Hand-over after the visit to the wheelchair maker

The customer builds power wheelchairs under its own brand, in the middle of the market. It needs a 24 V electric linear actuator that tilts the seat. It expects to take 10,000 a year. Price matters, but a seat that creeps or a dealer call-out costs them more than a few parts would.

What it must do:
- Push or pull 1,500 N at 6 mm/s over a stroke of 127 mm, and stand 2,500 N when something jams.
- Hold the seat under full load with the power off.
- Run up to 15% of the time.
- Tell the chair's controller when the seat is fully home, as only then may the chair drive at full speed.

What it fits:
- Base: a clevis with an 8 mm pin, cheeks 15 mm apart and rounded to 10 mm about the pin.
- Seat: a lug 5 mm thick with a 10 mm eye, rounded to 8 mm about its centre, on an 8 mm clevis pin parallel to the base pin. The lug is welded to the seat frame, so it can't be threaded in from the side.
- Pin to pin, fully closed: 310 mm at most. The customer will place the base clevis to suit.
- Across the stroke, everything but the loose leads must stay within 95 mm by 80 mm. Other seat hardware fills the rest.
- Mass: 1.8 kg at most.

The controller supplies 24 V DC, reverses it for direction, shorts the motor at rest and cuts out at 4.5 A. The harness has a two-pole socket for power and a three-pole socket for the home signal.

It sits under the seat, in wheel spray and road dust. The customer doesn't ask for a sealing class, but water must not stop it.

Dealers will change the whole unit at the chair with hand tools. They won't open it.

The designer's answer:

**What the loads ask of the drive**

The numbers that rule this job are 1,500 N both ways, 2,500 N in a jam, and a seat that stays put without power. I start at the screw. A ball screw would be efficient, but it runs backwards under load and needs a brake. A plain trapezoidal screw can hold by friction. Tr12 with a 3 mm lead has a lead angle of 5.2° and needs a friction coefficient of 0.088 to hold; greased bronze on steel gives about 0.1, which is too close. With a 2 mm lead the angle is 3.3° and 0.056 is enough. I take Tr12 x 2 and pay for it in efficiency, about 0.35.

At 6 mm/s the screw turns at 180 rpm. Its torque at rated thrust is 1,500 x 0.002 / (2π x 0.35) = 1.4 N m. A small 24 V motor likes about 4,500 rpm, so the reduction is 25 to 1.

**Finding room for the motor**

A motor in line behind the screw is slimmest. But its can and end dome alone are 93 mm long, which would take the closed length from 281 to about 375 mm against the 310 allowed. A worm wheel straight on the screw shortens that, but then the motor stands square to the tube, and the gearmotor is 140 mm from worm tip to dome. The envelope is 95 by 80.

So I put the worm wheel on a cross shaft and add a pair of equal bevel gears. The motor can now lie beside the tube at any angle. Parallel to the tube, the package would be about 68 mm high; slanted by 17° it is about 62 mm. The can has flats 37 mm apart, which leaves just over 2 mm to the rear housing's barrel.

The wheel is acetal, 50 teeth of module 0.8, on a two-start steel worm cut on the motor shaft. The worm is 7.8 mm across and passes through the 8 mm neck bush at assembly. Acetal is the weaker partner, so its teeth are 0.35 mm thicker than standard and the steel thread is thinner by as much. I estimate 19 MPa at the tooth roots at rated thrust, and 32 MPa in a jam.

Back through the bevels (0.85) and the worm (0.70), the motor must give 1.4 / 0.85 / 25 / 0.70 = 0.09 N m. The bought armature, in two ferrite magnets, makes 0.039 N m/A and gives 0.12 N m at 3.5 A. With friction, rated thrust takes about 2.8 A and 2,500 N about 4.4 A, just under the controller's cut-out.

**Where the thrust goes**

Both thrust directions end in an aluminium carrier with a 51100 ball thrust bearing on each side of its web. Push runs from the screw's shoulder through a collar and the front bearing into the housing's shoulder. Pull runs through the bevel gear's cross pin and hub into the rear bearing, then out through three radial M4 screws. At 2,500 N those see 2,500 / 3 / 8.8 = 95 MPa in shear. The pin is rated at 6.3 kN.

As a strut the actuator is safe: if its whole 410 mm extended length were only the screw's 9.5 mm core, it would buckle at π² x 210,000 x 400 / 410² = 4.9 kN.

The bronze nut screws into a chromed steel rod, 22 mm outside and 18 mm inside. Two ribs in the outer tube run in grooves in the nut, so the rod can't turn even when it is off the chair. At home the nut stops on the carrier. At full stroke it meets a 10 mm TPU buffer that gives about 1 mm, by estimate, before the controller cuts out. The screw is 10 mm longer than that needs, so the nut stays clear of the stop on its tip.

**Two pins and a welded lug**

The rear eye stands 27 mm behind the bevels' crossing, on a 14 mm tongue. That leaves 11 mm from pin to housing for the 10 mm cheeks. The metal beside the eye's bore is about 79 mm², or 32 MPa at 2,500 N.

The fork has a 6 mm slot. Its long bronze bush lifts out by hand, the lug goes in, and the bush drops back through the lug's eye. The pin's head then keeps it there. To bring the pins parallel, the fork is backed off its shoulder by less than half a turn and locked with adhesive, so its M20 x 1 thread carries the push as well as the pull.

**Making 10,000 a year**

Rear housing and gearbox are A380 die castings with drafted cores; seats, pilots, holes and screw faces are machined afterwards. The tube is extruded 6063 with its ribs in the profile, turned away at both ends. Bevel gears are pressed and sintered, since their teeth open to one side. Screw, nut, rod ends and fork are turned. The can is drawn from 2.5 mm steel because it is also the magnets' yoke; its dome is a separate 1.5 mm cup, since the thick sheet won't take the dome's small steps. Cover, brush holder and switch parts are moulded.

**Water, wires and the home signal**

The moving rod displaces 49 cm³ of air, which would suck water past any wiper, so the tube breathes through a membrane vent under the switch box. O-rings seal the tube and the gearbox pilot, a foam gasket the gear cover. The 5 mm motor lead enters through a moulded boot, and two ties, one of them round the tube, take a pull before the boot does. Inside, a choke in each core and a capacitor suppress the brushes, and a bimetal protector opens at 120 °C.

A magnet in a brass collar on the rod works a potted reed switch in the box on the tube. A sprung slide on a microswitch would trip 2 to 3 mm early, and grit could hold it in: the chair would then drive at full speed with the seat tilted, and might tip. The reed switch is shifted in its way on each unit until it trips 0.5 mm before the stop, and bonded there. I estimate that the magnet's field at the switch changes by 20% with each millimetre of travel and by 4% over 40 °C, which moves the trip by 4 / 20 = 0.2 mm.

**Assembly and service**

The gearmotor is built and shimmed alone. The screw goes together with its bearings, bevel gear, nut and rod, and slides into the housing. The tube follows: its ribs find the nut's grooves and the carrier's slots, which lines up the three screw holes. Then come buffer, cap, collar and fork, the gearmotor on three screws, and the switch, which is set with the rod 0.5 mm before its stop. A dealer pulls two pins and two plugs.

**Check against the brief**

- 1,500 N at 6 mm/s: not shown. At 2.8 A, with about 1 V lost at the brushes, the motor turns at (24 − 1 − 2.8 x 1.45) / 0.039 = 486 rad/s, or 6.2 mm/s, but 3% in hand is too little on estimated friction. The speed has to be measured, cold and warm.
- 2,500 N: to be tested. The screws (95 of about 370 MPa for class 8.8), pin, strut and eye (32 of about 160 MPa) hold. The acetal teeth aren't shown to: their root stress must be worked out with the worm bearing near mid-face, against warm acetal's strength and fatigue. A freer screw also gives over 2,500 N at 4.5 A; that thrust must be measured.
- Stroke: met on paper, 129 mm between stops. With the home signal 1 mm early, a controller that stops at once gets 129 − 1 = 128 mm; with only 127 mm between the stops it would get 126 mm.
- Holding without power: met on paper; creep under vibration is to be tested.
- 15% duty: copper loss is 2.8² x 1.45 = 11 W, under 2 W on average, but all losses together make 24 x 2.8 − 9 = 58 W, or 9 W on average; to be tested.
- Home signal: to be tested. By estimate it comes at most 0.5 + 0.2 = 0.7 mm before the stop. Whether it still trips in frost and heat, at most 1 mm early, and how far out it lets go have to be tested.
- Closed length: met, 281 mm.
- Envelope: met, 82 by about 62 mm, and under 70 mm high with the lead's boot.
- Mass: about 1.5 kg by estimate; met.
- Clevis, lug and pins: met. The 14 mm tongue has 15 mm, and the 10 mm cheeks have 11 mm; the 5 mm lug has a 6 mm slot, and its 8 mm rounding has 9 mm.
- Harness: plugs of two and three poles, unsealed. The customer has to say which sockets it has, and whether spray reaches them.
- Spray: tube and gearbox are sealed, to be tested. The switch box is open to splashes and relies on the switch's potting; nothing in it moves that grit could hold.
- Dealer exchange: met. Bonded threads make the inside unrepairable, which I accept.
- Cost: not costed.

The design can't be released until every test named above is passed, every open sum and question is settled, and the cost is worked out.

design.py (build123d, millimetres) builds the pieces and their assembly, and ends with product, the parts list, where each made piece names the folder of its shop programs. Its other words: bodies: what moves as one, the first standing still; joins: how the copies of a body hold; joints: a tree, each at 0 in the pose drawn; lifts_off: kept on by its weight, or free to be pulled out; stops: copies that meet at the end of a range; couples: gears, screws, belts and cables; cables: drawn only; order: each copy with the way it comes from, and how far; show: about six seconds of the product at work; stands: false if it is held, hung or bolted down; mounted: what a wall, door or bench holds; part_of: the larger machine; in_place: wound, tied or threaded where it sits; carries: the load of its use; yearly: how many are made in a year; spec: the ratings, loads, sizes and flows of such a product; lead: screwed in along its way; drives: what moves each axis; tools: tool points with their payload. Part 1 of 3:

FILE: design.py
"""Wheelchair seat-tilt linear actuator: 24 V worm gearmotor, mitre pair, Tr12 x 2 screw; 1500 N, 6 mm/s, 129 mm stroke."""

import functools
import math

from build123d import *


# ---- Layout. Names in _AT are distances from where the screw's and the wheel's axes cross: toward the fork on the
# screw's axis, toward the gear cover on the wheel's. On the motor's axis they run from the wheel toward the dome.
AXIS_H = 25
STROKE = 129  # between the stops; 127 is asked, and the home signal may come 1 early
SLANT = 17  # motor against tube
WORM_PLANE = 42  # the worm's axis in front of the screw's
RUN = 0.04  # running clearance, off the shaft
SLIP = 0.04  # clearance of a pilot in its bore
TIGHT = 0.07  # interference between two turned faces
SNUG = 0.03  # interference of a ground face in a reamed hole
END_PLAY = 0.1  # set at assembly: by shims on the screw and the wheel shaft, by a screw on the worm
SEAL_CORD, SEAL_DEPTH, SEAL_W = 1.5, 1.15, 2  # O-rings on the tube and on the gearbox's pilot, squeezed by 23%
EDGE = 0.5  # lead-in chamfers
DRAFT = 1.5  # die castings; 1 on their long cores and low walls
MOULD_DRAFT = 1  # plastics

# ---- Bought bearings and pins: bore, outside, length
REAR_BUSH = (6, 10, 6)  # ISO 2795
NECK_BUSH = (8, 12, 8)  # ISO 2795
TIP_BUSH = (4, 8, 4)  # ISO 2795
SCREW_BUSH = (10, 14, 10)  # ISO 2795
WHEEL_BUSH = (10, 16, 10)  # ISO 2795 flanged
COVER_BUSH = (6, 10, 6)  # ISO 2795
BUSH_FLANGE_D, BUSH_FLANGE_T = 22, 3
THRUST_BORE, THRUST_D, THRUST_H, THRUST_BALL, THRUST_BALLS = 10, 24, 9, 4.762, 10  # 51100: one takes the push, one the pull
GEAR_PIN_D, GEAR_PIN_L, CLOCK_PIN_D, CLOCK_PIN_L = 3, 18, 2.5, 6  # ISO 8752
# Shims are DIN 988, picked at assembly from 0.1 to 1.2 thick.
SHIM = (10, 16, 0.5)  # behind the wheel shaft's mitre gear
THRUST_SHIM = (17, 24, 0.5)  # under the push bearing it sets the mitres' backlash, under the pull bearing the end play
# The rear eye's bush is wrapped, to ISO 3547
WRAPPED_BUSH_BORE = 8  # shaft diameter
WRAPPED_BUSH_OD = 10  # housing bore
WRAPPED_BUSH_L = 12  # length
WRAPPED_BUSH_WALL = 1.0  # wall thickness
WRAPPED_BUSH_CH = 0.6  # length of the 20 degree lead-in outside

# ---- Mitre gears
BEVEL_MODULE, BEVEL_TEETH, BEVEL_FACE, BEVEL_BACKLASH = 1.25, 18, 5, 0.16
PRESSURE_ANGLE = 20
BEVEL_BORE, BEVEL_HUB_D = 10, 18  # the hub is the pull bearing's shoulder
BEVEL_BACK_AT, GEAR_PIN_AT, BEVEL_END_AT = 15, 18, 21
BEVEL_CONE = BEVEL_MODULE * BEVEL_TEETH / 2 * math.sqrt(2)
BEVEL_TIP_R = (BEVEL_CONE + BEVEL_MODULE) / math.sqrt(2)
SEAT_AT = BEVEL_END_AT + SHIM[2] + END_PLAY + BUSH_FLANGE_T  # the face behind the wheel bush's flange, and the carrier's seat
SHAFT_D = BEVEL_BORE - RUN

# ---- Rear housing
BARREL_D, BARREL_FROM, BARREL_TO = 43, 22.5, 46
HOUSING_D, HOUSING_CONE, HOUSING_ROOM_D, HOUSING_FLOOR, HOUSING_BACK = 32, 4, 26.5, 13, 16
EYE_AT, EYE_R, EYE_W, EYE_FLANK = 27, 8, 14, 22
NOSE_D, NOSE_AT, NOSE_GAP, PILOT_D = 31, 27, 0.2, 26  # takes the gearbox's pilot
PILOT_SEAT_AT, NOSE_SEAL_D, NOSE_SEAL_AT = 20.5, PILOT_D + 2 * SEAL_DEPTH, NOSE_AT + NOSE_GAP - SEAL_W
CLOCK_R, CLOCK_OUT, CLOCK_PLAY = 14.8, 2.5, 0.2  # a pin clocks the carrier in the housing, and the carrier's slots clock the tube
MOUNT_PCD, MOUNT_ANGLES, MOUNT_D, MOUNT_CLEAR = 43, (90, 245, 295), 4, 4.5
MOUNT_EAR_R, MOUNT_AT, MOUNT_T, MOUNT_SPOT_D, HEAD_SPOT_D = 4.5, 21, 5, 10, 8
MOUNT_POINTS = [(MOUNT_PCD / 2 * math.cos(math.radians(a)), MOUNT_PCD / 2 * math.sin(math.radians(a))) for a in MOUNT_ANGLES]
TUBE_SCREW_AT, TUBE_SCREW_ANGLES, TUBE_SCREW_D, TUBE_SCREW_CLEAR = 35.5, (0, 120, 240), 4, 4.3
TUBE_SCREW_SINK, CSK_M4_D = 1, 9  # ISO 10642
CAST_STOCK = 0.5

# ---- Outer tube, carrier, cap and guide
TUBE_D, TUBE_BORE, TUBE_FROM, TUBE_TO = 35, 29, 30, 223
TUBE_SEAT_D, TUBE_SEAT_L = 34.5, BARREL_TO - TUBE_FROM + 0.2  # turned, in the housing
TUBE_SEAL_AT, TUBE_LEAD_IN = 41.5, 0.7  # the O-ring's groove, and the housing's 30 deg mouth
VENT_AT, VENT_ANGLE, VENT_HOLE, VENT_D, VENT_T = 191.5, -35, 2, 7.6, 0.3  # under the switch box; the rod draws 49 cm3 through its membrane
RIB_W, RIB_R = 4, 13  # two ribs keep the nut from turning
RIB_SLOT_L, RIB_LEAD_R, RIB_LEAD_D = 7.5, 14.2, 6.2  # their slots in the carrier, and the lead-ins there and on the nut
WEB_FROM = BEVEL_END_AT + THRUST_H + END_PLAY + THRUST_SHIM[2]  # the carrier's web, between the two thrust bearings
WEB_TO = WEB_FROM + SCREW_BUSH[2]
THRUST_AT, THRUST_POCKET_D = WEB_TO + THRUST_SHIM[2], 25  # a 51100 takes no radial load and lies free in its pocket
NUT_AT = 55  # the carrier's rim, on which the nut stops
CAP_THREAD, FINE_PITCH, CAP_SPIGOT, RELIEF = 30, 1, 9, 2  # M30 x 1
CAP_D, CAP_LIP, CAP_NOSE_D, CAP_L = 36.5, 3, 29, 6
CAP_BORE, CAP_GROOVE_D, CAP_GROOVE_W = 22.5, 27, 5  # its tail backs the buffer's whole face; the groove clears a screw's tip
GUIDE_SEAT_D, GUIDE_SEAT_L, GUIDE_D, GUIDE_NOSE_L = 25, 14, 28, 5.5
WIPER_CORD, WIPER_GROOVE_D, WIPER_GROOVE_W, WIPER_FROM = 1.5, 24.4, 2, 2  # O-ring 22 x 1.5

# ---- Lead screw Tr12 x 2 (ISO 2904), nut and rod
SCREW_D, SCREW_LEAD, SCREW_ROOT_D, SCREW_FLANK = 12, 2, 9.5, 15  # a lead angle of 3.3 deg holds the seat without power
NUT_MINOR_D, NUT_MAJOR_D, NUT_MOUTH_D, THREAD_PLAY = 10, 12.5, 13, 0.15
SCREW_ROOT_W = SCREW_LEAD / 2 - (SCREW_D - SCREW_LEAD / 2 - SCREW_ROOT_D) * math.tan(math.radians(SCREW_FLANK))
NUT_ROOT_W = SCREW_ROOT_W + THREAD_PLAY
THRUST_COLLAR_D, THRUST_COLLAR_T = 20, 3
SHOULDER_AT = THRUST_AT + THRUST_H + THRUST_COLLAR_T
SCREW_LAND, SCREW_RELIEF = 1.5, 5
NUT_D, NUT_HEAD_L, NUT_L, NUT_GROOVE_W, NUT_GROOVE_R, NUT_GROOVE_BLEND = 28.6, 10, 22, 4.5, 11.5, 2
BUFFER_D, BUFFER_BORE, BUFFER_L = 28.7, 22.6, 10  # 55 Shore D: at 2500 N it bears 14 MPa and gives 1 mm
SCREW_TIP_AT = NUT_AT + NUT_L + STROKE + BUFFER_L  # the nut can't reach the tip stop, however far the buffer gives
STOP_D, STOP_T, STOP_SCREW_D, STOP_SCREW_L = 17.6, 5, 4, 12  # steadies the screw's tip in the rod and keeps the nut on it
ROD_D, ROD_BORE, ROD_THREAD, ROD_THREAD_L = 22, 18, 20, 14  # M20 x 1
ROD_FROM, ROD_TO = NUT_AT + NUT_HEAD_L, 244
RIBS_FROM, RIBS_TO = NUT_AT - RIB_SLOT_L + 0.5, ROD_FROM + STROKE
ROD_GROUND_D = ROD_D - 0.1  # before its 12 um of chrome
GUIDE_BORE = ROD_D + 0.05  # it closes by 0.03 in the cap, which leaves the rod 0.1 of play
FORK_L, FORK_SLOT_W, FORK_SLOT_L, FORK_SPIGOT, PIN_AT = 21, 6, 20, 12, 254
PIN_BORE, PIN_BUSH_D, PIN_BUSH_EDGE = 8, 10, 0.3  # for ISO 2341 clevis pins of 8 mm
PIN_FLANGE_D, PIN_FLANGE_T = 12, 1.5
RECESS_D, RECESS_AT, SPOT_AT = 13, 9, 10  # from the rod's axis: the long bush's flange is sunk in the upper cheek, the short one's stands proud of the lower
LONG_BUSH_L, SHORT_BUSH_L = 16, 5.5  # the long one slips through the seat's lug into the lower cheek, up to the short one
COLLAR_D, COLLAR_L, COLLAR_SCREW_D, COLLAR_SCREW_ANGLE = 34, 7, 3, -50
COLLAR_STEP_D, COLLAR_STEP_L = 26, 2.2
HOME_MAGNET_D, HOME_MAGNET_T, HOME_MAGNET_AT = 5, 3, 13.5  # in the collar's rim, on the switch's side; its inner face is so far from the rod's axis

# ---- Worm stage
WORM_MODULE, WORM_STARTS, WHEEL_TEETH, HELIX, WHEEL_BACKLASH = 0.8, 2, 50, 15, 0.16
TOOTH_TRADE = 0.35  # the steel thread is so much thinner, and the acetal teeth so much thicker: 19 MPa at their roots under the rated thrust
WORM_PD = WORM_STARTS * WORM_MODULE / math.sin(math.radians(HELIX))
WHEEL_PD = WHEEL_TEETH * WORM_MODULE / math.cos(math.radians(HELIX))
CENTRES = (WORM_PD + WHEEL_PD) / 2
WORM_LEAD = math.pi * WORM_PD * math.tan(math.radians(HELIX))
WORM_D, WORM_ROOT_D = WORM_PD + 2 * WORM_MODULE, WORM_PD - 2.5 * WORM_MODULE
WORM_FLANK = math.degrees(math.atan(math.tan(math.radians(PRESSURE_ANGLE)) / math.cos(math.radians(HELIX))))
WORM_ROOT_W = WORM_LEAD / WORM_STARTS / 2 + TOOTH_TRADE / math.cos(math.radians(HELIX)) - 2.5 * WORM_MODULE * math.tan(math.radians(WORM_FLANK))
WORM_HALF, WORM_RELIEF = 9, 5
CROWN_R = 10  # both ends of the shaft pivot on their pads, at 1250 MPa under the rated thrust
WHEEL_W, WHEEL_RIM_D, WHEEL_WEB, WHEEL_HUB_D = 9, 36, 3, 16
WHEEL_HUB_L = WORM_PLANE - (SEAT_AT - BUSH_FLANGE_T + WHEEL_BUSH[2] + END_PLAY)
WHEEL_TWIST = math.degrees(WHEEL_W * math.tan(math.radians(HELIX)) / (WHEEL_PD / 2))
WHEEL_SHAFT_FROM = 8.5

# ---- Gearbox, about the wheel's centre: x along the motor toward the worm's tip, z toward the cover
CASE_R, CASE_ROOM_R, CASE_TOP, CASE_FLOOR, CASE_WALL = 24, 21.7, 7, -12, 2
CASE_LEFT, CASE_RIGHT, CASE_BACK_Y = -13, 17, 30.5
EAR_R, EAR_BLEND, BACK_BLEND = 3.8, 2.5, 12
EARS = [(-8.5, 32.5), (24.5, 13.5), (23, -13), (-24, -13.5)]
GUSSET, GUSSET_T = [(-22, 2.3), (-31.5, 2.3), (-26.5, -13), (-22, -13)], 2.4  # from the last ear, which runs the case's whole depth, up to the motor
CASE_HUB_D, CASE_HUB_TOP, BOSS_D, BOSS_TOP, BOSS_THREAD_L = 21, -11, 8, -9, 8.5
FLANGE_ROOM_D, REGISTER_D, REGISTER_L = BUSH_FLANGE_D + 0.4, 44.8, 2.3  # the register centres the cover, and so its bush
TIP_D, TIP_END, TIP_SEAT_END = 11, 24.5, 19  # the boss round the worm's tip
PAD_D, PAD_T, PAD_ROOM = 5.6, 1.5, 0.4  # hard thrust pads
PLAY_SCREW_D, PLAY_SCREW_L = 3, 4  # sets the tip's pad, and so the worm's end play
NECK_STEPS = [(20, 19.5), (17, 18.5), (17, 17), (14.5, 16), (14.5, 14), (11, 12.5), (10.5, 11.5)]  # radius, place: flange down to the case
NECK_BUSH_AT, NECK_BOSS_D, NECK_FLOOR_AT, NECK_GROOVE_D, NECK_GROOVE_AT = 15.5, 16, 21.5, 24.5, 15.5
SPIGOT_TO, SPIGOT_WALL, SPIGOT_PLAY = 34, 2.2, 0.15  # as cast
SHOULDER_DRAFT = 0.6  # the can's shoulder leans back from the parting; sealant fills the gap
LAND_FROM, LAND_TO, LAND_W = 25.2, 33.3, 29  # two lands on it centre the can; they are milled in one set-up with the worm's bores
LEAD_HOLE_D, LEAD_HOLE_Z, LEAD_HOLE_FROM, LEAD_PAD_W = 4.6, -9.6, 9.5, 9  # from the case to the brushes, under a pad on the case's back
SLEEVE_D, SLEEVE_BORE, SLEEVE_FROM, SLEEVE_L = 4.5, 3.8, 2, 22  # lines that hole and carries the cores past the worm
BOOT_X, BOOT_Z, BOOT_HOLE_D, BOOT_D, BOOT_BORE = 7.5, -7.5, 6.5, 7.5, 5  # it is moulded on the lead's sheath, from end to end
BOOT_PATH = [(BOOT_X, CASE_BACK_Y - 0.1, BOOT_Z), (BOOT_X, 39, BOOT_Z), (-6, 41, -14), (-32, 36.5, -21)]
BOOT_BEND, BOOT_NECK_L, BOOT_BARB_L, BOOT_BAND_D, BOOT_BAND_L, BOOT_BAND_SHARE = 7, 2.1, 1.2, 8.2, 3, 0.37
GASKET_T, GASKET_GAP, COVER_PAD_D = 1, 0.7, 5.4  # four pads stop the cover with the foam squeezed by 30%
GASKET_WEB, GASKET_PLAY = 1.5, 0.1  # its least width, and its room to the cover's lip and pads
COVER_T, COVER_SCREW_D, COVER_CLEAR, EAR_THREAD_L = 2, 3, 3.4, 8.2
COVER_BOSS_D, COVER_BOSS_TOP_D, COVER_BOSS_H, COVER_DIMPLE_D = 9.5, 6.5, 2, 4
COVER_LIP_R, COVER_LIP_W, COVER_LIP_H, COVER_LIP_GAP = (REGISTER_D - SLIP) / 2, 1.6, 2.7, 110
COVER_HUB_D, COVER_HUB = 14, 5.5  # holds the wheel shaft's second bush
COVER_PLAY = 0.4  # from its edge to the cast and painted neck, so that only the register centres it

# ---- Motor
CAN_D, CAN_AF, CAN_T, CAN_AT, CAN_L, CAN_BLEND, CAN_CORNER = 40, 37, 2.5, 22, 80, 5, 3.5  # its wall is the magnets' yoke
DOME_R, DOME_H = 11, 13
DOME = [(DOME_R, 4, 2.4), (8.6, 4.8, 1), (4.4, DOME_H, 2.4)]  # radius, height over the can's end, round
DOME_T, DOME_FLANGE_D, DOME_ROOT = 1.5, 29, 0.5  # a cup of its own, as the yoke's sheet is too thick for its steps; its flange lies inside the can
DOME_HOLE_D, DOME_HOLE_SINK = 2 * DOME_R + 0.1, 0.5  # with room for the adhesive; the pierced edge rolls over, and clears the dome's root
NOTCH_W, NOTCH_L, STAKE_L, STAKE_DEPTH = 7, 6, 3, 0.8
WINDOW_L, WINDOW_W = 2.5, 4.5  # beside each notch
CAN_RELIEF_Y, CAN_RELIEF_L = -13, 2.8  # clears the wheel's case
DOME_JOURNAL_D, DOME_BUSH_D, DOME_BUSH_L, DOME_BUSH_BAND = 5, 12, 8, 2.2  # a ball, which aligns itself in the dome's cone
RETAINER_AT, RETAINER_T, RETAINER_HOLE, RETAINER_TEETH = 1.4, 0.3, 9.5, 8  # sprung back by 0.25, it presses the ball home with 25 N
MOTOR_SHAFT_D = NECK_BUSH[0] - RUN  # ground from end to end
CORE_D, CORE_AT, CORE_L, CORE_SLOTS, WINDING_D, WINDING_HEAD = 27, 56, 34, 10, 24, 7
MAGNET_BORE, MAGNET_AT, MAGNET_L, MAGNET_ARC = 28, 52, 43, 124
COMMUTATOR_D, COMMUTATOR_AT, RISER_D, RISER_L = 12, 35, 15, 3
HOLDER_T, HOLDER_HOLE, HOLDER_WALL, HOLDER_SKIRT, HOLDER_LIP, HOLDER_PLAY = 2, 13.5, 1.5, 3, 1.2, 0.25
HOLDER_AF = CAN_AF - 2 * CAN_T - 1.6  # its flats stand back from the can, which leaves room for the gate's vestige
GUIDE_DRAFT, SHUT_OFF = 0.55, 4  # on the brush guides' walls, and where the mould's halves shut on each other
BRUSH_W, BRUSH_END, BRUSH_PLAY, BRUSH_SEAT = 5, 11.5, 0.2, 15.3
BRUSH_SPRING = {"wire": 0.35, "outer": 4.2, "active_coils": 4, "free_length": 6.7, "fitted_length": BRUSH_SEAT - BRUSH_END}
CHOKE_D, CHOKE_L, CHOKE_X, CHOKE_Y, CAPACITOR = 4.5, 7, -10, 5, (5, 2.5, 5)
PROTECTOR, PROTECTOR_X = (3.6, 15, 7), 11.5
CAN_END = CAN_AT + CAN_L
DOME_PAD_AT = CAN_END + DOME_H - DOME_T - PAD_T

# ---- Home switch, about the middle of its box: x along the tube, y up, z out from the tube's axis
BOX_AT, BOX_LEFT, BOX_RIGHT, BOX_LOW, BOX_HIGH = 199, -22, 20.5, -12.5, 18.5
BOX_BACK, BOX_FRONT, BOX_WALL, PLATE_T = 17, 25.5, 1.8, 2.5
PLATE_SCREW_X, PLATE_SCREW_Y, PLATE_SCREW_D, PLATE_SCREW_L = 18, 8, 2.5, 8
BOX_SCREWS, BOX_SCREW_D = (-11, 11), 3  # into the tube's wall
SADDLE_X, SADDLE_W, SADDLE_H = 13, 20, 2.8
SWITCH_L, SWITCH_W, SWITCH_T, SWITCH_PLAY, SWITCH_TAIL = 30, 10, 4, 0.2, -8  # a potted bar, shifted in its way until it trips 0.5 before home, and bonded there
POST_D, POST_PITCH, POST_Y = 5.2, 12, 15  # they carry the plate on both sides of the switch's cores
SWITCH_SCREW_D, SWITCH_SCREW_L, SWITCH_SINK_D, SWITCH_SINK = 2.2, 13, 7, 1
BOX_FLOOR = 19.1
TIE_TAIL_L, TIE_TAIL_ANGLE, TIE_EYE_T = 40, 225, 0.8

# ---- Frames
ON_SCREW = Location(Plane((0, 0, AXIS_H), x_dir=(0, -1, 0), z_dir=(-1, 0, 0)))
ON_WHEEL = Location(Plane((0, 0, AXIS_H), x_dir=(1, 0, 0), z_dir=(0, -1, 0)))
ON_CASE = ON_WHEEL * Pos(0, 0, WORM_PLANE) * Rot(0, 0, SLANT)
WORM_AXIS = Plane((0, CENTRES, 0), x_dir=(0, 0, 1), z_dir=(-1, 0, 0))
ON_MOTOR = ON_CASE * Location(WORM_AXIS)
ON_BOX = ON_WHEEL * Pos(-BOX_AT, 0, 0)
UP = (Align.CENTER, Align.CENTER, Align.MIN)
DOWN = (Align.CENTER, Align.CENTER, Align.MAX)
CASE_MOUNTS = [tuple(Vector(x, y).rotate(Axis.Z, -SLANT))[:2] for x, y in MOUNT_POINTS]


def tan(degrees):
    return math.tan(math.radians(degrees))


def polar(radius, degrees):
    return radius * math.cos(math.radians(degrees)), radius * math.sin(math.radians(degrees))


# ---- Sketches
def outline(points, plane=Plane.XY):
    with BuildSketch(plane) as sketch:
        with BuildLine():
            Polyline(*points, close=True)
        make_face()
    return sketch.sketch


def half_section(points, frame=Plane.XY):
    """Half the section of a round piece, from (radius, z) points; it is revolved about the frame's z."""
    return outline(points, Plane(frame.origin, x_dir=frame.x_dir, z_dir=-frame.y_dir))


def window(x0, x1, y0, y1, z, radius=0.6):
    with BuildSketch(Plane.XY.offset(z)) as sketch:
        with Locations(((x0 + x1) / 2, (y0 + y1) / 2)):
            RectangleRounded(abs(x1 - x0), abs(y1 - y0), radius) if radius else Rectangle(abs(x1 - x0), abs(y1 - y0))
    return sketch.sketch


def discs(diameter, points, z):
    with BuildSketch(Plane.XY.offset(z)) as sketch:
        with Locations(*points):
            Circle(diameter / 2)
    return sketch.sketch


def can_section(inset, plane=Plane.XY):
    """The motor's flat-sided round, so far inside the can's skin."""
    with BuildSketch(plane) as sketch:
        Circle(CAN_D / 2 - inset)
        Rectangle(CAN_AF - 2 * inset, 2 * CAN_D, mode=Mode.INTERSECT)
        fillet([v for v in sketch.vertices() if abs(v.Y) > 1], max(CAN_BLEND - inset, 1))
    return sketch.sketch


def thread_turn(root_r, out_r, root_w, flank, lead):
    """One right-hand turn of a trapezoidal groove, starting on +x at z = 0."""
    spread = root_w / 2 + abs(out_r - root_r) * tan(flank)
    section = half_section([(root_r, -root_w / 2), (out_r, -spread), (out_r, spread), (root_r, root_w / 2)])
    with BuildPart() as turn:
        with BuildLine() as path:
            Helix(lead, lead, (root_r + out_r) / 2)
        sweep(section, path.line, is_frenet=True)
    return turn.part


def involute(angle):
    return math.tan(angle) - angle


def tooth_half_angle(radius, pitch_r, thickness, pressure):
    """Half the angle, in degrees, that an involute tooth takes up at this radius."""
    base_r = pitch_r * math.cos(pressure)
    return math.degrees(thickness / 2 / pitch_r + involute(pressure) - involute(math.acos(min(base_r / radius, 1))))


# ---- Rear housing: x and z as in the product, about the crossing
HOUSING_AXIS = Plane((0, 0, 0), x_dir=(0, -1, 0), z_dir=(-1, 0, 0))
NOSE_AXIS = Plane((0, 0, 0), x_dir=(1, 0, 0), z_dir=(0, -1, 0))


def housing_core():
    """The room that the long core leaves in the casting."""
    seat_r, room_r, bush_r = TUBE_SEAT_D / 2 - 0.3, HOUSING_ROOM_D / 2, REAR_BUSH[1] / 2 - CAST_STOCK
    mouth, floor, shoulder = BARREL_TO + CAST_STOCK, -HOUSING_FLOOR, SEAT_AT + CAST_STOCK
    with BuildPart() as core:
        revolve(half_section([(0, floor - REAR_BUSH[2]), (bush_r - 0.3, floor - REAR_BUSH[2]), (bush_r, floor), (room_r - 0.5, floor), (room_r, floor + 0.5),
                              (room_r + (shoulder - floor) * tan(1), shoulder), (seat_r - (mouth - shoulder) * tan(DRAFT), shoulder), (seat_r, mouth), (0, mouth)], HOUSING_AXIS), Axis.X)
        half = (CLOCK_PIN_D + CLOCK_PLAY) / 2  # the clock pin's notch
        extrude(Location(HOUSING_AXIS) * window(-half, half, room_r - 1, CLOCK_R + half + 0.15, shoulder), amount=-CLOCK_OUT - 2 * CAST_STOCK, taper=1)
    return core.part


def nose_core():
    with BuildPart() as core:
        with BuildSketch(NOSE_AXIS.offset(NOSE_AT + CAST_STOCK)):
            Circle(PILOT_D / 2 - 0.3)
        extrude(amount=-NOSE_AT - CAST_STOCK, taper=1)
    return core.part


@functools.cache
def housing_casting():
    reach = MOUNT_PCD / 2 + MOUNT_EAR_R + 1
    front, back, lean = MOUNT_AT + 0.2, MOUNT_AT - MOUNT_T - 0.2, reach * tan(1)
    with BuildPart() as ears:
        with BuildSketch(NOSE_AXIS) as plate:
            with Locations(*MOUNT_POINTS):
                Circle(MOUNT_EAR_R)
            for x, y in MOUNT_POINTS:
                way = math.degrees(math.atan2(y, x))
                side = math.degrees(math.acos((NOSE_D / 2 - 1 - MOUNT_EAR_R) / (MOUNT_PCD / 2)))
                ends = [polar(MOUNT_EAR_R, way + s) for s in (-side, side)]
                add(outline([(0, 0), polar(NOSE_D / 2 - 1, way - side), *[(x + u, y + v) for u, v in ends], polar(NOSE_D / 2 - 1, way + side)]))
        extrude(amount=NOSE_AT)
        extrude(outline([(-front - lean, 0), (-front, reach), (-back, reach), (-back + lean, 0), (-back, -reach), (-front, -reach)], Plane.YZ), amount=reach, both=True, mode=Mode.INTERSECT)
    with BuildPart() as casting:
        mouth = BARREL_TO + CAST_STOCK
        revolve(half_section([(0, -HOUSING_BACK - 0.3), (HOUSING_D / 2 - 1, 0.2 - HOUSING_BACK), (HOUSING_D / 2, 1.2 - HOUSING_BACK), (HOUSING_D / 2, BARREL_FROM - HOUSING_CONE),
                              (BARREL_D / 2, BARREL_FROM), (BARREL_D / 2, mouth - 1.5), (BARREL_D / 2 - 1.5, mouth), (0, mouth)], HOUSING_AXIS), Axis.X)
        with BuildSketch(NOSE_AXIS):
            Circle(NOSE_D / 2)
        extrude(amount=NOSE_AT + CAST_STOCK)
        add(ears.part)
        x, y = polar(EYE_R, 90 - EYE_FLANK)
        root = (HOUSING_FLOOR + 1, y + (EYE_AT + x - HOUSING_FLOOR - 1) * tan(EYE_FLANK))
        with BuildSketch():  # the rear eye on its tongue
            with BuildLine():
                Polyline((EYE_AT + x, y), root, (root[0], -root[1]), (EYE_AT + x, -y))
                ThreePointArc((EYE_AT + x, -y), (EYE_AT + EYE_R, 0), (EYE_AT + x, y))
            make_face()
            with Locations((EYE_AT, 0)):
                Circle(PIN_BUSH_D / 2 - 0.7, mode=Mode.SUBTRACT)
        extrude(amount=EYE_W / 2, both=True, taper=3)
        add(housing_core(), mode=Mode.SUBTRACT)
        add(nose_core(), mode=Mode.SUBTRACT)
    return casting.part


REAR_SEAT_END = -HOUSING_FLOOR - REAR_BUSH[2] - 0.8


def make_rear_housing():
    rim, hole = CSK_M4_D / 2 + TUBE_SCREW_SINK, TUBE_SCREW_CLEAR / 2
    with BuildPart() as countersunk:
        revolve(half_section([(0, -8), (hole, -8), (hole, hole - rim), (rim + 1, 1), (0, 1)]), Axis.Z)
    with BuildPart() as housing:
        add(housing_casting())
        seat, bush = TUBE_SEAT_D / 2, REAR_BUSH[1] / 2
        revolve(half_section([(0, REAR_SEAT_END), (bush, REAR_SEAT_END), (bush, SEAT_AT), (seat, SEAT_AT), (seat, BARREL_TO - TUBE_LEAD_IN / tan(30)), (seat + TUBE_LEAD_IN, BARREL_TO),
                              (BARREL_D, BARREL_TO), (BARREL_D, BARREL_TO + 1), (0, BARREL_TO + 1)], HOUSING_AXIS), Axis.X, mode=Mode.SUBTRACT)
        pilot, seal = PILOT_D / 2, NOSE_SEAL_D / 2
        revolve(half_section([(0, PILOT_SEAT_AT), (pilot, PILOT_SEAT_AT), (pilot, NOSE_SEAL_AT), (seal, NOSE_SEAL_AT), (seal, NOSE_AT - EDGE), (seal + EDGE, NOSE_AT),
                              (NOSE_D / 2 + 1, NOSE_AT), (NOSE_D / 2 + 1, NOSE_AT + 1), (0, NOSE_AT + 1)], NOSE_AXIS), Axis.Y, mode=Mode.SUBTRACT)
        with Locations(NOSE_AXIS):
            with Locations(*[(x, y, MOUNT_AT) for x, y in MOUNT_POINTS]):  # the gearbox's three feet, faced on both sides
                Cylinder(MOUNT_SPOT_D / 2, 2, align=UP, mode=Mode.SUBTRACT)
                Cylinder(MOUNT_CLEAR / 2, MOUNT_T, align=DOWN, mode=Mode.SUBTRACT)
            with Locations(*[(x, y, MOUNT_AT - MOUNT_T) for x, y in MOUNT_POINTS]):
                Cylinder(HEAD_SPOT_D / 2, BARREL_D, align=DOWN, mode=Mode.SUBTRACT)
        with Locations((EYE_AT, 0, 0)):
            Cylinder(PIN_BUSH_D / 2, 2 * EYE_W, mode=Mode.SUBTRACT)
        with Locations(*[Location(HOUSING_AXIS) * radial(a, BARREL_D / 2, TUBE_SCREW_AT) for a in TUBE_SCREW_ANGLES]):
            add(countersunk.part, mode=Mode.SUBTRACT)
    return housing.part


def radial(angle, radius, z):
    """A place on a round piece, with its z pointing outward."""
    return Rot(0, 0, angle) * Pos(radius, 0, z) * Rot(0, 90, 0)


# ---- Outer tube and what closes its ends; z = 0 at each piece's seating face
TUBE_L = TUBE_TO - TUBE_FROM
TUBE_BOX_HOLES = [BOX_AT - x - TUBE_FROM for x in BOX_SCREWS]


def make_outer_tube():
    with BuildPart() as tube:
        Cylinder((TUBE_SEAT_D - SLIP) / 2, TUBE_SEAT_L, align=UP)
        with Locations((0, 0, TUBE_SEAT_L)):
            Cylinder(TUBE_D / 2, TUBE_L - TUBE_SEAT_L, align=UP)
        Cylinder(TUBE_BORE / 2, TUBE_L, align=UP, mode=Mode.SUBTRACT)
        with Locations((0, 0, TUBE_L)):
            Cylinder(CAP_THREAD / 2, CAP_SPIGOT + 1, align=DOWN, mode=Mode.SUBTRACT)
        chamfer(tube.edges().filter_by(GeomType.CIRCLE).group_by(Axis.Z)[0], EDGE)
        with BuildSketch(Plane.XY.offset(TUBE_SEAL_AT - TUBE_FROM)):
            Circle(TUBE_D / 2)
            Circle(TUBE_SEAT_D / 2 - SEAL_DEPTH, mode=Mode.SUBTRACT)
        extrude(amount=SEAL_W, mode=Mode.SUBTRACT)
        with BuildSketch(Plane.XY.offset(RIBS_FROM - TUBE_FROM)):
            Circle(TUBE_BORE / 2 + 1)
            Rectangle(TUBE_D, RIB_W, mode=Mode.INTERSECT)
            Rectangle(2 * RIB_R, TUBE_D, mode=Mode.SUBTRACT)
        extrude(amount=RIBS_TO - RIBS_FROM)
        with Locations(*[radial(a, TUBE_D / 2, TUBE_SCREW_AT - TUBE_FROM) for a in TUBE_SCREW_ANGLES]):
            Cylinder(TUBE_SCREW_CLEAR / 2, 6, align=DOWN, mode=Mode.SUBTRACT)
        with Locations(*[radial(0, TUBE_D / 2, z) for z in TUBE_BOX_HOLES]):
            Cylinder(BOX_SCREW_D / 2, 6, align=DOWN, mode=Mode.SUBTRACT)
        with Locations(radial(VENT_ANGLE, TUBE_D / 2, VENT_AT - TUBE_FROM)):
            Cylinder(VENT_HOLE / 2, 6, align=DOWN, mode=Mode.SUBTRACT)
    return tube.part


def make_vent():
    with BuildPart() as patch:
        Cylinder(TUBE_D / 2 + VENT_T, 2 * VENT_D)
        Cylinder(TUBE_D / 2, 2 * VENT_D, mode=Mode.SUBTRACT)
        with Locations(radial(0, TUBE_D / 2, 0)):
            Cylinder(VENT_D / 2, 4, mode=Mode.INTERSECT)
    return patch.part


def rib_leads(z):
    """Two countersinks that lead the tube's ribs into their grooves."""
    with BuildPart() as leads:
        with Locations((RIB_LEAD_R, 0, z), (-RIB_LEAD_R, 0, z)):
            Cone(0, RIB_LEAD_D / 2, RIB_LEAD_D / 2, align=DOWN)
    return leads.part


CARRIER_L, CARRIER_FLANGE = NUT_AT - SEAT_AT, TUBE_FROM - SEAT_AT
CARRIER_R = (TUBE_SEAT_D - SLIP) / 2
CARRIER_OUT = [(CARRIER_R - EDGE, 0), (CARRIER_R, EDGE), (CARRIER_R, CARRIER_FLANGE), (TUBE_BORE / 2 - SLIP, CARRIER_FLANGE),
               (TUBE_BORE / 2 - SLIP, CARRIER_L - EDGE), (TUBE_BORE / 2 - SLIP - EDGE, CARRIER_L)]
POCKET_R, WEB_R = THRUST_POCKET_D / 2, SCREW_BUSH[1] / 2
CARRIER_FRONT = [(POCKET_R + 0.3, CARRIER_L), (POCKET_R, CARRIER_L - 0.3), (POCKET_R, WEB_TO - SEAT_AT), (WEB_R, WEB_TO - SEAT_AT)]
CARRIER_REAR = [(POCKET_R + 0.3, 0), (POCKET_R, 0.3), (POCKET_R, WEB_FROM - SEAT_AT), (WEB_R + EDGE, WEB_FROM - SEAT_AT), (WEB_R, WEB_FROM - SEAT_AT + EDGE)]
RIB_SLOT_W, CLOCK_HOLE_L = RIB_W + CLOCK_PLAY, CLOCK_PIN_L - CLOCK_OUT


def make_bearing_carrier():
    with BuildPart() as carrier:
        revolve(half_section(CARRIER_OUT + CARRIER_FRONT + CARRIER_REAR[::-1]), Axis.Z)
        with Locations(*[radial(a, TUBE_BORE / 2, TUBE_SCREW_AT - SEAT_AT) for a in TUBE_SCREW_ANGLES]):
            Cylinder(TUBE_SCREW_D / 2, TUBE_BORE / 2 - 3, align=DOWN, mode=Mode.SUBTRACT)
        with Locations((0, 0, CARRIER_L)):
            Box(TUBE_D, RIB_SLOT_W, RIB_SLOT_L, align=DOWN, mode=Mode.SUBTRACT)
        add(rib_leads(CARRIER_L), mode=Mode.SUBTRACT)
        extrude(discs(CLOCK_PIN_D, [(0, CLOCK_R)], 0), amount=CLOCK_HOLE_L, mode=Mode.SUBTRACT)
    return carrier.part


def threaded_spigot(diameter, end, shoulder):
    """From its chamfered end to the relief at its shoulder."""
    way, r = math.copysign(1, shoulder - end), diameter / 2
    return [(r - 0.7, end), (r, end + 0.7 * way), (r, shoulder - RELIEF * way), (r - 0.7, shoulder - RELIEF * way), (r - 0.7, shoulder)]


CAP_END, CAP_GROOVE_AT = RIBS_TO + BUFFER_L - TUBE_TO, TUBE_BOX_HOLES[0] - TUBE_L
CAP_TAIL = [(BUFFER_D / 2 - 0.3, CAP_END), (BUFFER_D / 2, CAP_END + 0.3), (BUFFER_D / 2, -CAP_SPIGOT)]
CAP_OUT = threaded_spigot(CAP_THREAD, -CAP_SPIGOT, 0)[1:] + [(CAP_D / 2 - EDGE, 0), (CAP_D / 2, EDGE), (CAP_D / 2, CAP_LIP), (CAP_D / 2 - 1, CAP_LIP + 1.5), (CAP_NOSE_D / 2, CAP_L)]
CAP_IN = [(GUIDE_SEAT_D / 2 + EDGE, CAP_L), (GUIDE_SEAT_D / 2, CAP_L - EDGE), (GUIDE_SEAT_D / 2, CAP_L - GUIDE_SEAT_L - 0.5), (CAP_BORE / 2, CAP_L - GUIDE_SEAT_L - 0.5),
          (CAP_BORE / 2, CAP_END + 0.3), (CAP_BORE / 2 + 0.3, CAP_END)]


def make_front_cap():
    with BuildPart() as cap:
        revolve(half_section(CAP_TAIL + CAP_OUT + CAP_IN), Axis.Z)
        with BuildSketch(Plane.XY.offset(CAP_GROOVE_AT)):
            Circle(CAP_THREAD / 2)
            Circle(CAP_GROOVE_D / 2, mode=Mode.SUBTRACT)
        extrude(amount=CAP_GROOVE_W / 2, both=True, mode=Mode.SUBTRACT)
    return cap.part


GUIDE_OUT = [((GUIDE_SEAT_D + TIGHT) / 2 - 0.3, -GUIDE_SEAT_L), ((GUIDE_SEAT_D + TIGHT) / 2, 1 - GUIDE_SEAT_L), ((GUIDE_SEAT_D + TIGHT) / 2, 0), (GUIDE_D / 2, 0),
             (GUIDE_D / 2, GUIDE_NOSE_L - EDGE), (GUIDE_D / 2 - EDGE, GUIDE_NOSE_L)]
GUIDE_IN = [(GUIDE_BORE / 2 + 0.3, GUIDE_NOSE_L), (GUIDE_BORE / 2, GUIDE_NOSE_L - 0.3), (GUIDE_BORE / 2, 0.3 - GUIDE_SEAT_L), (GUIDE_BORE / 2 + 0.3, -GUIDE_SEAT_L)]


def make_front_guide():
    with BuildPart() as guide:
        revolve(half_section(GUIDE_OUT + GUIDE_IN), Axis.Z)
        with Locations((0, 0, WIPER_FROM)):
            Cylinder(WIPER_GROOVE_D / 2, WIPER_GROOVE_W, align=UP, mode=Mode.SUBTRACT)
    return guide.part


# ---- Lead screw, with z = 0 at the crossing
SCREW_END = -HOUSING_FLOOR - REAR_BUSH[2]
THREAD_FROM = SHOULDER_AT + SCREW_LAND + SCREW_RELIEF
SCREW_SHANK = [((REAR_BUSH[0] - RUN) / 2 - EDGE, SCREW_END), ((REAR_BUSH[0] - RUN) / 2, SCREW_END + EDGE), ((REAR_BUSH[0] - RUN) / 2, 1 - HOUSING_FLOOR),
               (SHAFT_D / 2 - EDGE, 1 - HOUSING_FLOOR), (SHAFT_D / 2, 1 + EDGE - HOUSING_FLOOR), (SHAFT_D / 2, THRUST_AT), (THRUST_BORE / 2, THRUST_AT + 1),
               (THRUST_BORE / 2, SHOULDER_AT), (SCREW_D / 2, SHOULDER_AT)]
SCREW_BODY = [(SCREW_D / 2, SHOULDER_AT + SCREW_LAND), (SCREW_ROOT_D / 2 - 0.1, SHOULDER_AT + SCREW_LAND), (SCREW_ROOT_D / 2 - 0.1, THREAD_FROM), (SCREW_D / 2, THREAD_FROM),
              (SCREW_D / 2, SCREW_TIP_AT - 1), (SCREW_D / 2 - 1, SCREW_TIP_AT)]
STOP_THREAD_L = STOP_SCREW_L - STOP_T + 2


@functools.cache
def make_lead_screw():
    groove = thread_turn(SCREW_ROOT_D / 2, SCREW_D / 2 + 0.2, SCREW_ROOT_W, SCREW_FLANK, SCREW_LEAD)
    first = THREAD_FROM - SCREW_LEAD
    with BuildPart() as screw:
        revolve(half_section([(0, SCREW_END), *SCREW_SHANK, *SCREW_BODY, (0, SCREW_TIP_AT)]), Axis.Z)
        with Locations(*[(0, 0, first + k * SCREW_LEAD) for k in range(math.ceil((SCREW_TIP_AT + 1 - first) / SCREW_LEAD))]):
            add(groove, mode=Mode.SUBTRACT, clean=False)
        with Locations(radial(90, 0, GEAR_PIN_AT)):
            Cylinder(GEAR_PIN_D / 2, SCREW_D, mode=Mode.SUBTRACT)
        with Locations((0, 0, SCREW_TIP_AT)):
            Cylinder(STOP_SCREW_D / 2, STOP_THREAD_L, align=DOWN, mode=Mode.SUBTRACT)
            Cylinder(1.65, STOP_THREAD_L + 2, align=DOWN, mode=Mode.SUBTRACT)
    return screw.part


THRUST_COLLAR_OUT = [(THRUST_COLLAR_D / 2 - 0.3, 0), (THRUST_COLLAR_D / 2, 0.3), (THRUST_COLLAR_D / 2, THRUST_COLLAR_T - 1), (THRUST_COLLAR_D / 2 - 1, THRUST_COLLAR_T)]
THRUST_COLLAR_IN = [(THRUST_BORE / 2 + 0.3, THRUST_COLLAR_T), (THRUST_BORE / 2 + 0.015, THRUST_COLLAR_T - 0.3), (THRUST_BORE / 2 + 0.015, 0)]


def make_thrust_collar():
    with BuildPart() as collar:
        revolve(half_section(THRUST_COLLAR_OUT + THRUST_COLLAR_IN), Axis.Z)
    return collar.part


STOP_OUT = [(STOP_D / 2 - 0.3, 0), (STOP_D / 2, 0.3), (STOP_D / 2, STOP_T - 1), (STOP_D / 2 - 1, STOP_T)]
STOP_IN = [(CSK_M4_D / 2, STOP_T), (MOUNT_CLEAR / 2, STOP_T - (CSK_M4_D - MOUNT_CLEAR) / 2), (MOUNT_CLEAR / 2, 0)]


def make_tip_stop():
    with BuildPart() as stop:
        revolve(half_section(STOP_OUT + STOP_IN), Axis.Z)
    return stop.part


def bevel_gap(scale):
    """The gap between two teeth, on the back cone at this share of the cone distance."""
    pressure, half_pitch = math.radians(PRESSURE_ANGLE), 180 / (BEVEL_TEETH * math.sqrt(2))
    thickness = math.pi * BEVEL_MODULE / 2 - BEVEL_BACKLASH / 2
    radii = [BEVEL_CONE + BEVEL_MODULE * k for k in (-0.6, 0.3, 1.25)]
    flank = [polar(r, half_pitch - tooth_half_angle(r, BEVEL_CONE, thickness, pressure)) for r in radii]
    flank = [((x - BEVEL_CONE) * scale, y * scale) for x, y in flank]
    root = (-1.25 * BEVEL_MODULE * scale, flank[0][1] - 0.15 * scale)
    reach = BEVEL_CONE * scale / math.sqrt(2)
    with BuildSketch(Plane((reach, 0, reach), x_dir=(1, 0, -1), z_dir=(1, 0, 1))) as gap:
        with BuildLine():
            Polyline((root[0], 0), root, flank[0])
            ThreePointArc(*flank)
            Line(flank[2], (flank[2][0], 0))
            mirror(about=Plane.XZ)
        make_face()
    return gap.sketch


def bevel_blank():
    inner = 1 - BEVEL_FACE / BEVEL_CONE
    tip, root = (BEVEL_TIP_R, (BEVEL_CONE - BEVEL_MODULE) / math.sqrt(2)), [(BEVEL_CONE + k * BEVEL_MODULE) / math.sqrt(2) for k in (-1.4, 1.4)]
    return [(BEVEL_BORE / 2, root[1] * inner), (root[0] * inner, root[1] * inner), (tip[0] * inner, tip[1] * inner), tip, (BEVEL_TIP_R, BEVEL_BACK_AT + 0.3),
            (BEVEL_HUB_D / 2, BEVEL_BACK_AT + 0.3), (BEVEL_HUB_D / 2, BEVEL_END_AT), (BEVEL_BORE / 2, BEVEL_END_AT)]


@functools.cache
def bevel_compact():
    """The gear as it leaves the press, with z = 0 at its cone's apex."""
    with BuildPart() as gap:
        loft([bevel_gap(0.6), bevel_gap(1.25)], ruled=True)
    with BuildPart() as gear:
        revolve(half_section(bevel_blank()), Axis.Z)
        fillet(gear.edges().filter_by(lambda e: e.geom_type == GeomType.CIRCLE and abs(e.radius - BEVEL_HUB_D / 2) < 0.01).sort_by(Axis.Z)[0], EDGE)
        with PolarLocations(0, BEVEL_TEETH):
            add(gap.part, mode=Mode.SUBTRACT)
    return gear.part


def make_bevel_gear():
    with BuildPart() as gear:
        add(bevel_compact())
        with Locations(radial(90, 0, GEAR_PIN_AT)):
            Cylinder(GEAR_PIN_D / 2, 2 * BEVEL_HUB_D, mode=Mode.SUBTRACT)
    return gear.part


# ---- The rod
NUT_OUT = [(NUT_D / 2 - EDGE, 0), (NUT_D / 2, EDGE), (NUT_D / 2, NUT_HEAD_L - 0.3), (NUT_D / 2 - 0.3, NUT_HEAD_L)] + threaded_spigot(ROD_THREAD, NUT_L, NUT_HEAD_L)[::-1]
NUT_PHASE = (THREAD_FROM + SCREW_LEAD / 2 - NUT_AT) % SCREW_LEAD  # where its groove crosses +x


@functools.cache
def make_drive_nut():
    groove = thread_turn(NUT_MAJOR_D / 2, NUT_MINOR_D / 2 - 0.2, NUT_ROOT_W, SCREW_FLANK, SCREW_LEAD)
    sink = (NUT_MOUTH_D - NUT_MINOR_D) / 2
    with BuildPart() as nut:
        revolve(half_section([(NUT_MINOR_D / 2, sink), (NUT_MOUTH_D / 2, 0), *NUT_OUT, (NUT_MOUTH_D / 2, NUT_L), (NUT_MINOR_D / 2, NUT_L - sink)]), Axis.Z)
        for k in range(-2, math.ceil(NUT_L / SCREW_LEAD) + 1):
            add(Pos(0, 0, NUT_PHASE + k * SCREW_LEAD) * groove, mode=Mode.SUBTRACT, clean=False)
        for side in (1, -1):
            extrude(window(side * NUT_GROOVE_R, side * NUT_D, -NUT_GROOVE_W / 2, NUT_GROOVE_W / 2, 0, NUT_GROOVE_BLEND), amount=NUT_HEAD_L, mode=Mode.SUBTRACT)
        add(rib_leads(NUT_HEAD_L), mode=Mode.SUBTRACT)
    return nut.part


ROD_L = ROD_TO - ROD_FROM


def make_end_buffer():
    """It lies between the ribs' ends and the cap's tail, and the nut's head meets it at full stroke."""
    lean = BUFFER_L * tan(0.55)
    with BuildPart() as buffer:
        revolve(half_section([(BUFFER_BORE / 2, 0), (BUFFER_D / 2, 0), (BUFFER_D / 2 - lean, BUFFER_L), (BUFFER_BORE / 2 + lean, BUFFER_L)]), Axis.Z)
    return buffer.part


def make_rod():
    with BuildPart() as rod:
        Cylinder(ROD_GROUND_D / 2, ROD_L, align=UP)
        chamfer(rod.edges().filter_by(GeomType.CIRCLE), 0.3)
        Cylinder(ROD_BORE / 2, ROD_L, align=UP, mode=Mode.SUBTRACT)
        with Locations((0, 0, 0), (0, 0, ROD_L - ROD_THREAD_L)):
            Cylinder(ROD_THREAD / 2, ROD_THREAD_L, align=UP, mode=Mode.SUBTRACT)
    return rod.part


FORK_OUT = threaded_spigot(ROD_THREAD, -FORK_SPIGOT, 0) + [(ROD_D / 2, 0), (ROD_D / 2, FORK_L - EDGE), (ROD_D / 2 - EDGE, FORK_L)]


def make_fork():
    with BuildPart() as fork:
        revolve(half_section([(0, -FORK_SPIGOT), *FORK_OUT, (0, FORK_L)]), Axis.Z)
        with Locations((0, 0, FORK_L)):
            Box(2 * ROD_D, FORK_SLOT_W, FORK_SLOT_L, align=DOWN, mode=Mode.SUBTRACT)
        with Locations(radial(90, 0, PIN_AT - ROD_TO)):
            Cylinder(PIN_BUSH_D / 2, 2 * ROD_D, mode=Mode.SUBTRACT)
        with Locations(radial(90, RECESS_AT, PIN_AT - ROD_TO), radial(270, SPOT_AT, PIN_AT - ROD_TO)):  # the flanges' seats, and the bore's lead-ins
            Cylinder(RECESS_D / 2, ROD_D, align=UP, mode=Mode.SUBTRACT)
            Cone(PIN_BUSH_D / 2, PIN_BUSH_D / 2 + PIN_BUSH_EDGE, PIN_BUSH_EDGE, align=DOWN, mode=Mode.SUBTRACT)
    return fork.part


COLLAR_OUT = [(COLLAR_STEP_D / 2 - 0.3, -COLLAR_STEP_L), (COLLAR_STEP_D / 2, 0.3 - COLLAR_STEP_L), (COLLAR_STEP_D / 2, 0), (COLLAR_D / 2 - 0.3, 0), (COLLAR_D / 2, 0.3),
              (COLLAR_D / 2, COLLAR_L - EDGE), (COLLAR_D / 2 - EDGE, COLLAR_L)]

COLLAR_IN = [(ROD_D / 2 + 0.3, COLLAR_L), (ROD_D / 2, COLLAR_L - 0.3), (ROD_D / 2, 0.2 - COLLAR_STEP_L), (ROD_D / 2 + 0.2, -COLLAR_STEP_L)]


def make_collar():
    with BuildPart() as collar:
        revolve(half_section(COLLAR_OUT + COLLAR_IN), Axis.Z)
        with Locations(radial(0, HOME_MAGNET_AT, COLLAR_L / 2)):
            Cylinder(HOME_MAGNET_D / 2 + 0.05, COLLAR_D, align=UP, mode=Mode.SUBTRACT)
        with Locations(radial(COLLAR_SCREW_ANGLE, COLLAR_D / 2, COLLAR_L / 2)):
            Cylinder(COLLAR_SCREW_D / 2, 7, align=DOWN, mode=Mode.SUBTRACT)
    return collar.part


def make_home_magnet():
    with BuildPart() as magnet:
        Cylinder(HOME_MAGNET_D / 2, HOME_MAGNET_T, align=UP)
    return magnet.part


# ---- Gearbox
def case_outline(z, ears=EARS):
    with BuildSketch(Plane.XY.offset(z)) as case:
        Circle(CASE_R)
        add(outline([(CASE_LEFT, 0), (CASE_RIGHT, 0), (CASE_RIGHT, CASE_BACK_Y), (CASE_LEFT, CASE_BACK_Y)]))
        for x, y in ears:
            with Locations((x, y)):
                Circle(EAR_R)
            if y < CASE_R:
                with Locations(Location((x * 0.85, y * 0.85), math.degrees(math.atan2(y, x)))):
                    Rectangle(0.3 * math.hypot(x, y), 2 * EAR_R)
        if ears == EARS:  # the two ears by the worm run out into the straight sides
            x, y = EARS[0]
            add(outline([(CASE_LEFT, CASE_BACK_Y - 1), (x + 11, CASE_BACK_Y - 1), (x + 11, CASE_BACK_Y), (x + polar(EAR_R, 60)[0], y + polar(EAR_R, 60)[1]),
                         (x + polar(EAR_R, 160)[0], y + polar(EAR_R, 160)[1]), (CASE_LEFT, CASE_BACK_Y)]))
            fillet(case.vertices().sort_by_distance((x + 11, CASE_BACK_Y, 0))[0], BACK_BLEND)
            x, y = EARS[1]
            add(outline([(CASE_RIGHT - 1, y), (x, y), (x + polar(EAR_R, 60)[0], y + polar(EAR_R, 60)[1]), (CASE_RIGHT, y + 8.5), (CASE_RIGHT - 1, y + 8.5)]))
            fillet(case.vertices().sort_by_distance((CASE_RIGHT, y + 8.5, 0))[0], EAR_BLEND)
        roots = [v for v in case.vertices() if abs(math.hypot(v.X, v.Y) - CASE_R) < 0.01 and abs(v.Y) > 1]
        fillet(roots, EAR_BLEND)
        fillet([v for v in case.vertices() if abs(v.Y - CASE_BACK_Y) < 0.01 and (abs(v.X - CASE_RIGHT) < 0.01 or abs(v.X - CASE_LEFT) < 0.01 and ears != EARS)], 1.5)
    return case.sketch


def room_outline(z, grown=0.0):
    with BuildSketch(Plane.XY.offset(z)) as room:
        Circle(CASE_ROOM_R + grown)
        wall = CASE_R - CASE_ROOM_R - grown
        add(outline([(CASE_LEFT + wall, 0), (CASE_RIGHT - wall, 0), (CASE_RIGHT - wall, CASE_BACK_Y - wall), (CASE_LEFT + wall, CASE_BACK_Y - wall)]))
        fillet([v for v in room.vertices() if v.Y > 1], 1.5)
    return room.sketch


def case_room():
    """The wheel's and the worm's room, open toward the cover."""
    depth = CASE_TOP - CASE_FLOOR
    with BuildPart() as room:
        extrude(room_outline(CASE_TOP, depth * tan(DRAFT)), amount=-depth, taper=DRAFT)
        fillet(room.faces().sort_by(Axis.Z)[0].edges(), 0.8)
        extrude(discs(CASE_HUB_D, [(0, 0)], CASE_FLOOR), amount=CASE_HUB_TOP - CASE_FLOOR, taper=DRAFT, mode=Mode.SUBTRACT)
        extrude(discs(BOSS_D, CASE_MOUNTS, CASE_FLOOR), amount=BOSS_TOP - CASE_FLOOR, taper=DRAFT, mode=Mode.SUBTRACT)
    return room.part


def cover_room():
    """The neck's room for the cover: it follows the cover's round, its straight side and the blend between them."""
    depth = CAN_D / 2
    grown = COVER_PLAY + depth * tan(DRAFT)
    with BuildPart() as room:
        with BuildSketch(Plane.XY.offset(CASE_TOP + depth)) as mouth:
            Circle(CASE_R + grown)
            add(window(CASE_LEFT - grown, 0, 0, 2 * CENTRES, 0, 0))
            fillet(mouth.vertices().sort_by_distance((CASE_LEFT, CASE_R, 0))[0], EAR_BLEND - grown)
        extrude(amount=-depth, taper=DRAFT)
    return room.part


def neck_core():
    """The hollow behind the brush holder."""
    inset, top, bore = CAN_T + SPIGOT_PLAY + SPIGOT_WALL, NECK_BUSH_AT + NECK_BUSH[2], NECK_BUSH[1] / 2 - CAST_STOCK
    worm_axis = Axis(WORM_AXIS.origin, WORM_AXIS.z_dir)
    with BuildPart() as core:
        extrude(can_section(inset, WORM_AXIS.offset(SPIGOT_TO)), amount=NECK_FLOOR_AT - SPIGOT_TO, taper=2)
        revolve(half_section([(0, NECK_FLOOR_AT + 1), (NECK_GROOVE_D / 2 + 0.2, NECK_FLOOR_AT + 1), (NECK_GROOVE_D / 2 - 0.2, NECK_GROOVE_AT), (0, NECK_GROOVE_AT)], WORM_AXIS), worm_axis)
        revolve(half_section([(0, NECK_GROOVE_AT), (NECK_BOSS_D / 2 + 0.2, NECK_GROOVE_AT), (NECK_BOSS_D / 2 - 0.2, top), (0, top)], WORM_AXIS), worm_axis, mode=Mode.SUBTRACT)
        Cylinder(CASE_R + CASE_WALL + 0.3, CAN_D, mode=Mode.SUBTRACT)  # a wall stays all round the wheel's case and the cover's rim
        revolve(half_section([(0, NECK_GROOVE_AT), (bore - 0.4, NECK_GROOVE_AT), (bore, top), (0, top)], WORM_AXIS), worm_axis)
    return core.part


def spigot_lands(inner, outer):
    with BuildPart() as lands:
        with BuildSketch(WORM_AXIS.offset(LAND_FROM)):
            Circle(outer)
            Circle(inner, mode=Mode.SUBTRACT)
            Rectangle(LAND_W, 2 * CAN_D, mode=Mode.INTERSECT)
        extrude(amount=LAND_TO - LAND_FROM)
    return lands.part


CASE_BACK, CASE_FOOT, CASE_SEAT = CASE_FLOOR - CASE_WALL, MOUNT_AT - WORM_PLANE, SEAT_AT - WORM_PLANE
PILOT_SHOULDER, LAND_R = NOSE_AT + NOSE_GAP - WORM_PLANE, (CAN_D - SLIP) / 2 - CAN_T


@functools.cache
def gearbox_casting():
    worm_axis = Axis(WORM_AXIS.origin, WORM_AXIS.z_dir)
    with BuildPart() as neck:
        revolve(half_section([(0, CAN_AT), (CAN_D / 2, CAN_AT), *NECK_STEPS, (0, NECK_STEPS[-1][1])], WORM_AXIS), worm_axis)
        Box(4 * CAN_D, 4 * CAN_D, CAN_AF, mode=Mode.INTERSECT)
        back = CAN_D * tan(SHOULDER_DRAFT) - CAN_AT
        extrude(outline([(-CAN_AT, 0), (back, CAN_D), (-SPIGOT_TO, CAN_D), (-SPIGOT_TO, -CAN_D), (back, -CAN_D)], Plane.XZ), amount=2 * CAN_D, both=True, mode=Mode.SUBTRACT)
        extrude(can_section(CAN_T + SPIGOT_PLAY, WORM_AXIS.offset(CAN_AT - 1)), amount=SPIGOT_TO - CAN_AT + 1)
        chamfer(neck.faces().sort_by(Axis.X)[0].edges(), EDGE)
        add(spigot_lands(LAND_R - 1, LAND_R + CAST_STOCK))
        flat = CAN_AF / 2 - CAN_T - SPIGOT_PLAY
        for side in (1, -1):  # a lug that clocks the can, and a pocket into which it is staked
            lug = window(-CAN_AT + 1, -CAN_AT - NOTCH_L + 0.2, CENTRES - NOTCH_W / 2 + 0.1, CENTRES + NOTCH_W / 2 - 0.1, side * flat)
            extrude(lug, amount=side * (CAN_AF / 2 - flat))
            pocket = window(-CAN_AT - NOTCH_L + 0.15, -CAN_AT - NOTCH_L - STAKE_L - 0.05, CENTRES - NOTCH_W / 2 - 0.3, CENTRES + NOTCH_W / 2 + 0.3, side * flat, 0)
            extrude(pocket, amount=-side * (STAKE_DEPTH - SPIGOT_PLAY + 0.1), mode=Mode.SUBTRACT)
        add(cover_room(), mode=Mode.SUBTRACT)
    with BuildPart() as casting:
        extrude(case_outline(0), amount=CASE_TOP, taper=1)
        extrude(case_outline(0, EARS[-1:]), amount=CASE_BACK, taper=DRAFT)
        extrude(outline(GUSSET), amount=GUSSET_T / 2, both=True, taper=3)
        add(neck.part)
        extrude(window(CASE_LEFT - 3, CASE_LEFT + 2, CENTRES - LEAD_PAD_W / 2, CENTRES + LEAD_PAD_W / 2, 0, 1), amount=CASE_BACK, taper=DRAFT)
        revolve(half_section([(0, 2 - CASE_RIGHT), (TIP_D / 2, 2 - CASE_RIGHT), (TIP_D / 2, 1 - TIP_END), (TIP_D / 2 - 0.8, 0.3 - TIP_END), (0, -TIP_END)], WORM_AXIS), worm_axis)
        extrude(discs(BOSS_D + 0.6, CASE_MOUNTS, 0), amount=CASE_FOOT - CAST_STOCK, taper=1)
        extrude(discs(NOSE_D, [(0, 0)], CASE_BACK), amount=PILOT_SHOULDER - CAST_STOCK - CASE_BACK, taper=DRAFT)
        extrude(discs(PILOT_D + 2 * CAST_STOCK, [(0, 0)], CASE_BACK), amount=CASE_FOOT - CAST_STOCK - CASE_BACK, taper=DRAFT)
        add(case_room(), mode=Mode.SUBTRACT)
        add(neck_core(), mode=Mode.SUBTRACT)
        extrude(discs(FLANGE_ROOM_D - 0.6, [(0, 0)], CASE_FOOT - CAST_STOCK), amount=CASE_SEAT - CASE_FOOT, taper=2, mode=Mode.SUBTRACT)
        extrude(discs(WHEEL_BUSH[1] - 0.6, [(0, 0)], CASE_SEAT - CAST_STOCK), amount=CASE_HUB_TOP - CASE_SEAT + CAST_STOCK, taper=2, mode=Mode.SUBTRACT)
        extrude(discs(3.1, CASE_MOUNTS, CASE_FOOT - CAST_STOCK), amount=8, taper=2, mode=Mode.SUBTRACT)
    return casting.part


BOSS_DRILL_L, EAR_DRILL_L = BOSS_THREAD_L + 1.3, EAR_THREAD_L + 1
PAD_SEAT_D, PAD_SEAT_END = PAD_D + 0.2, TIP_SEAT_END + PAD_T + PAD_ROOM
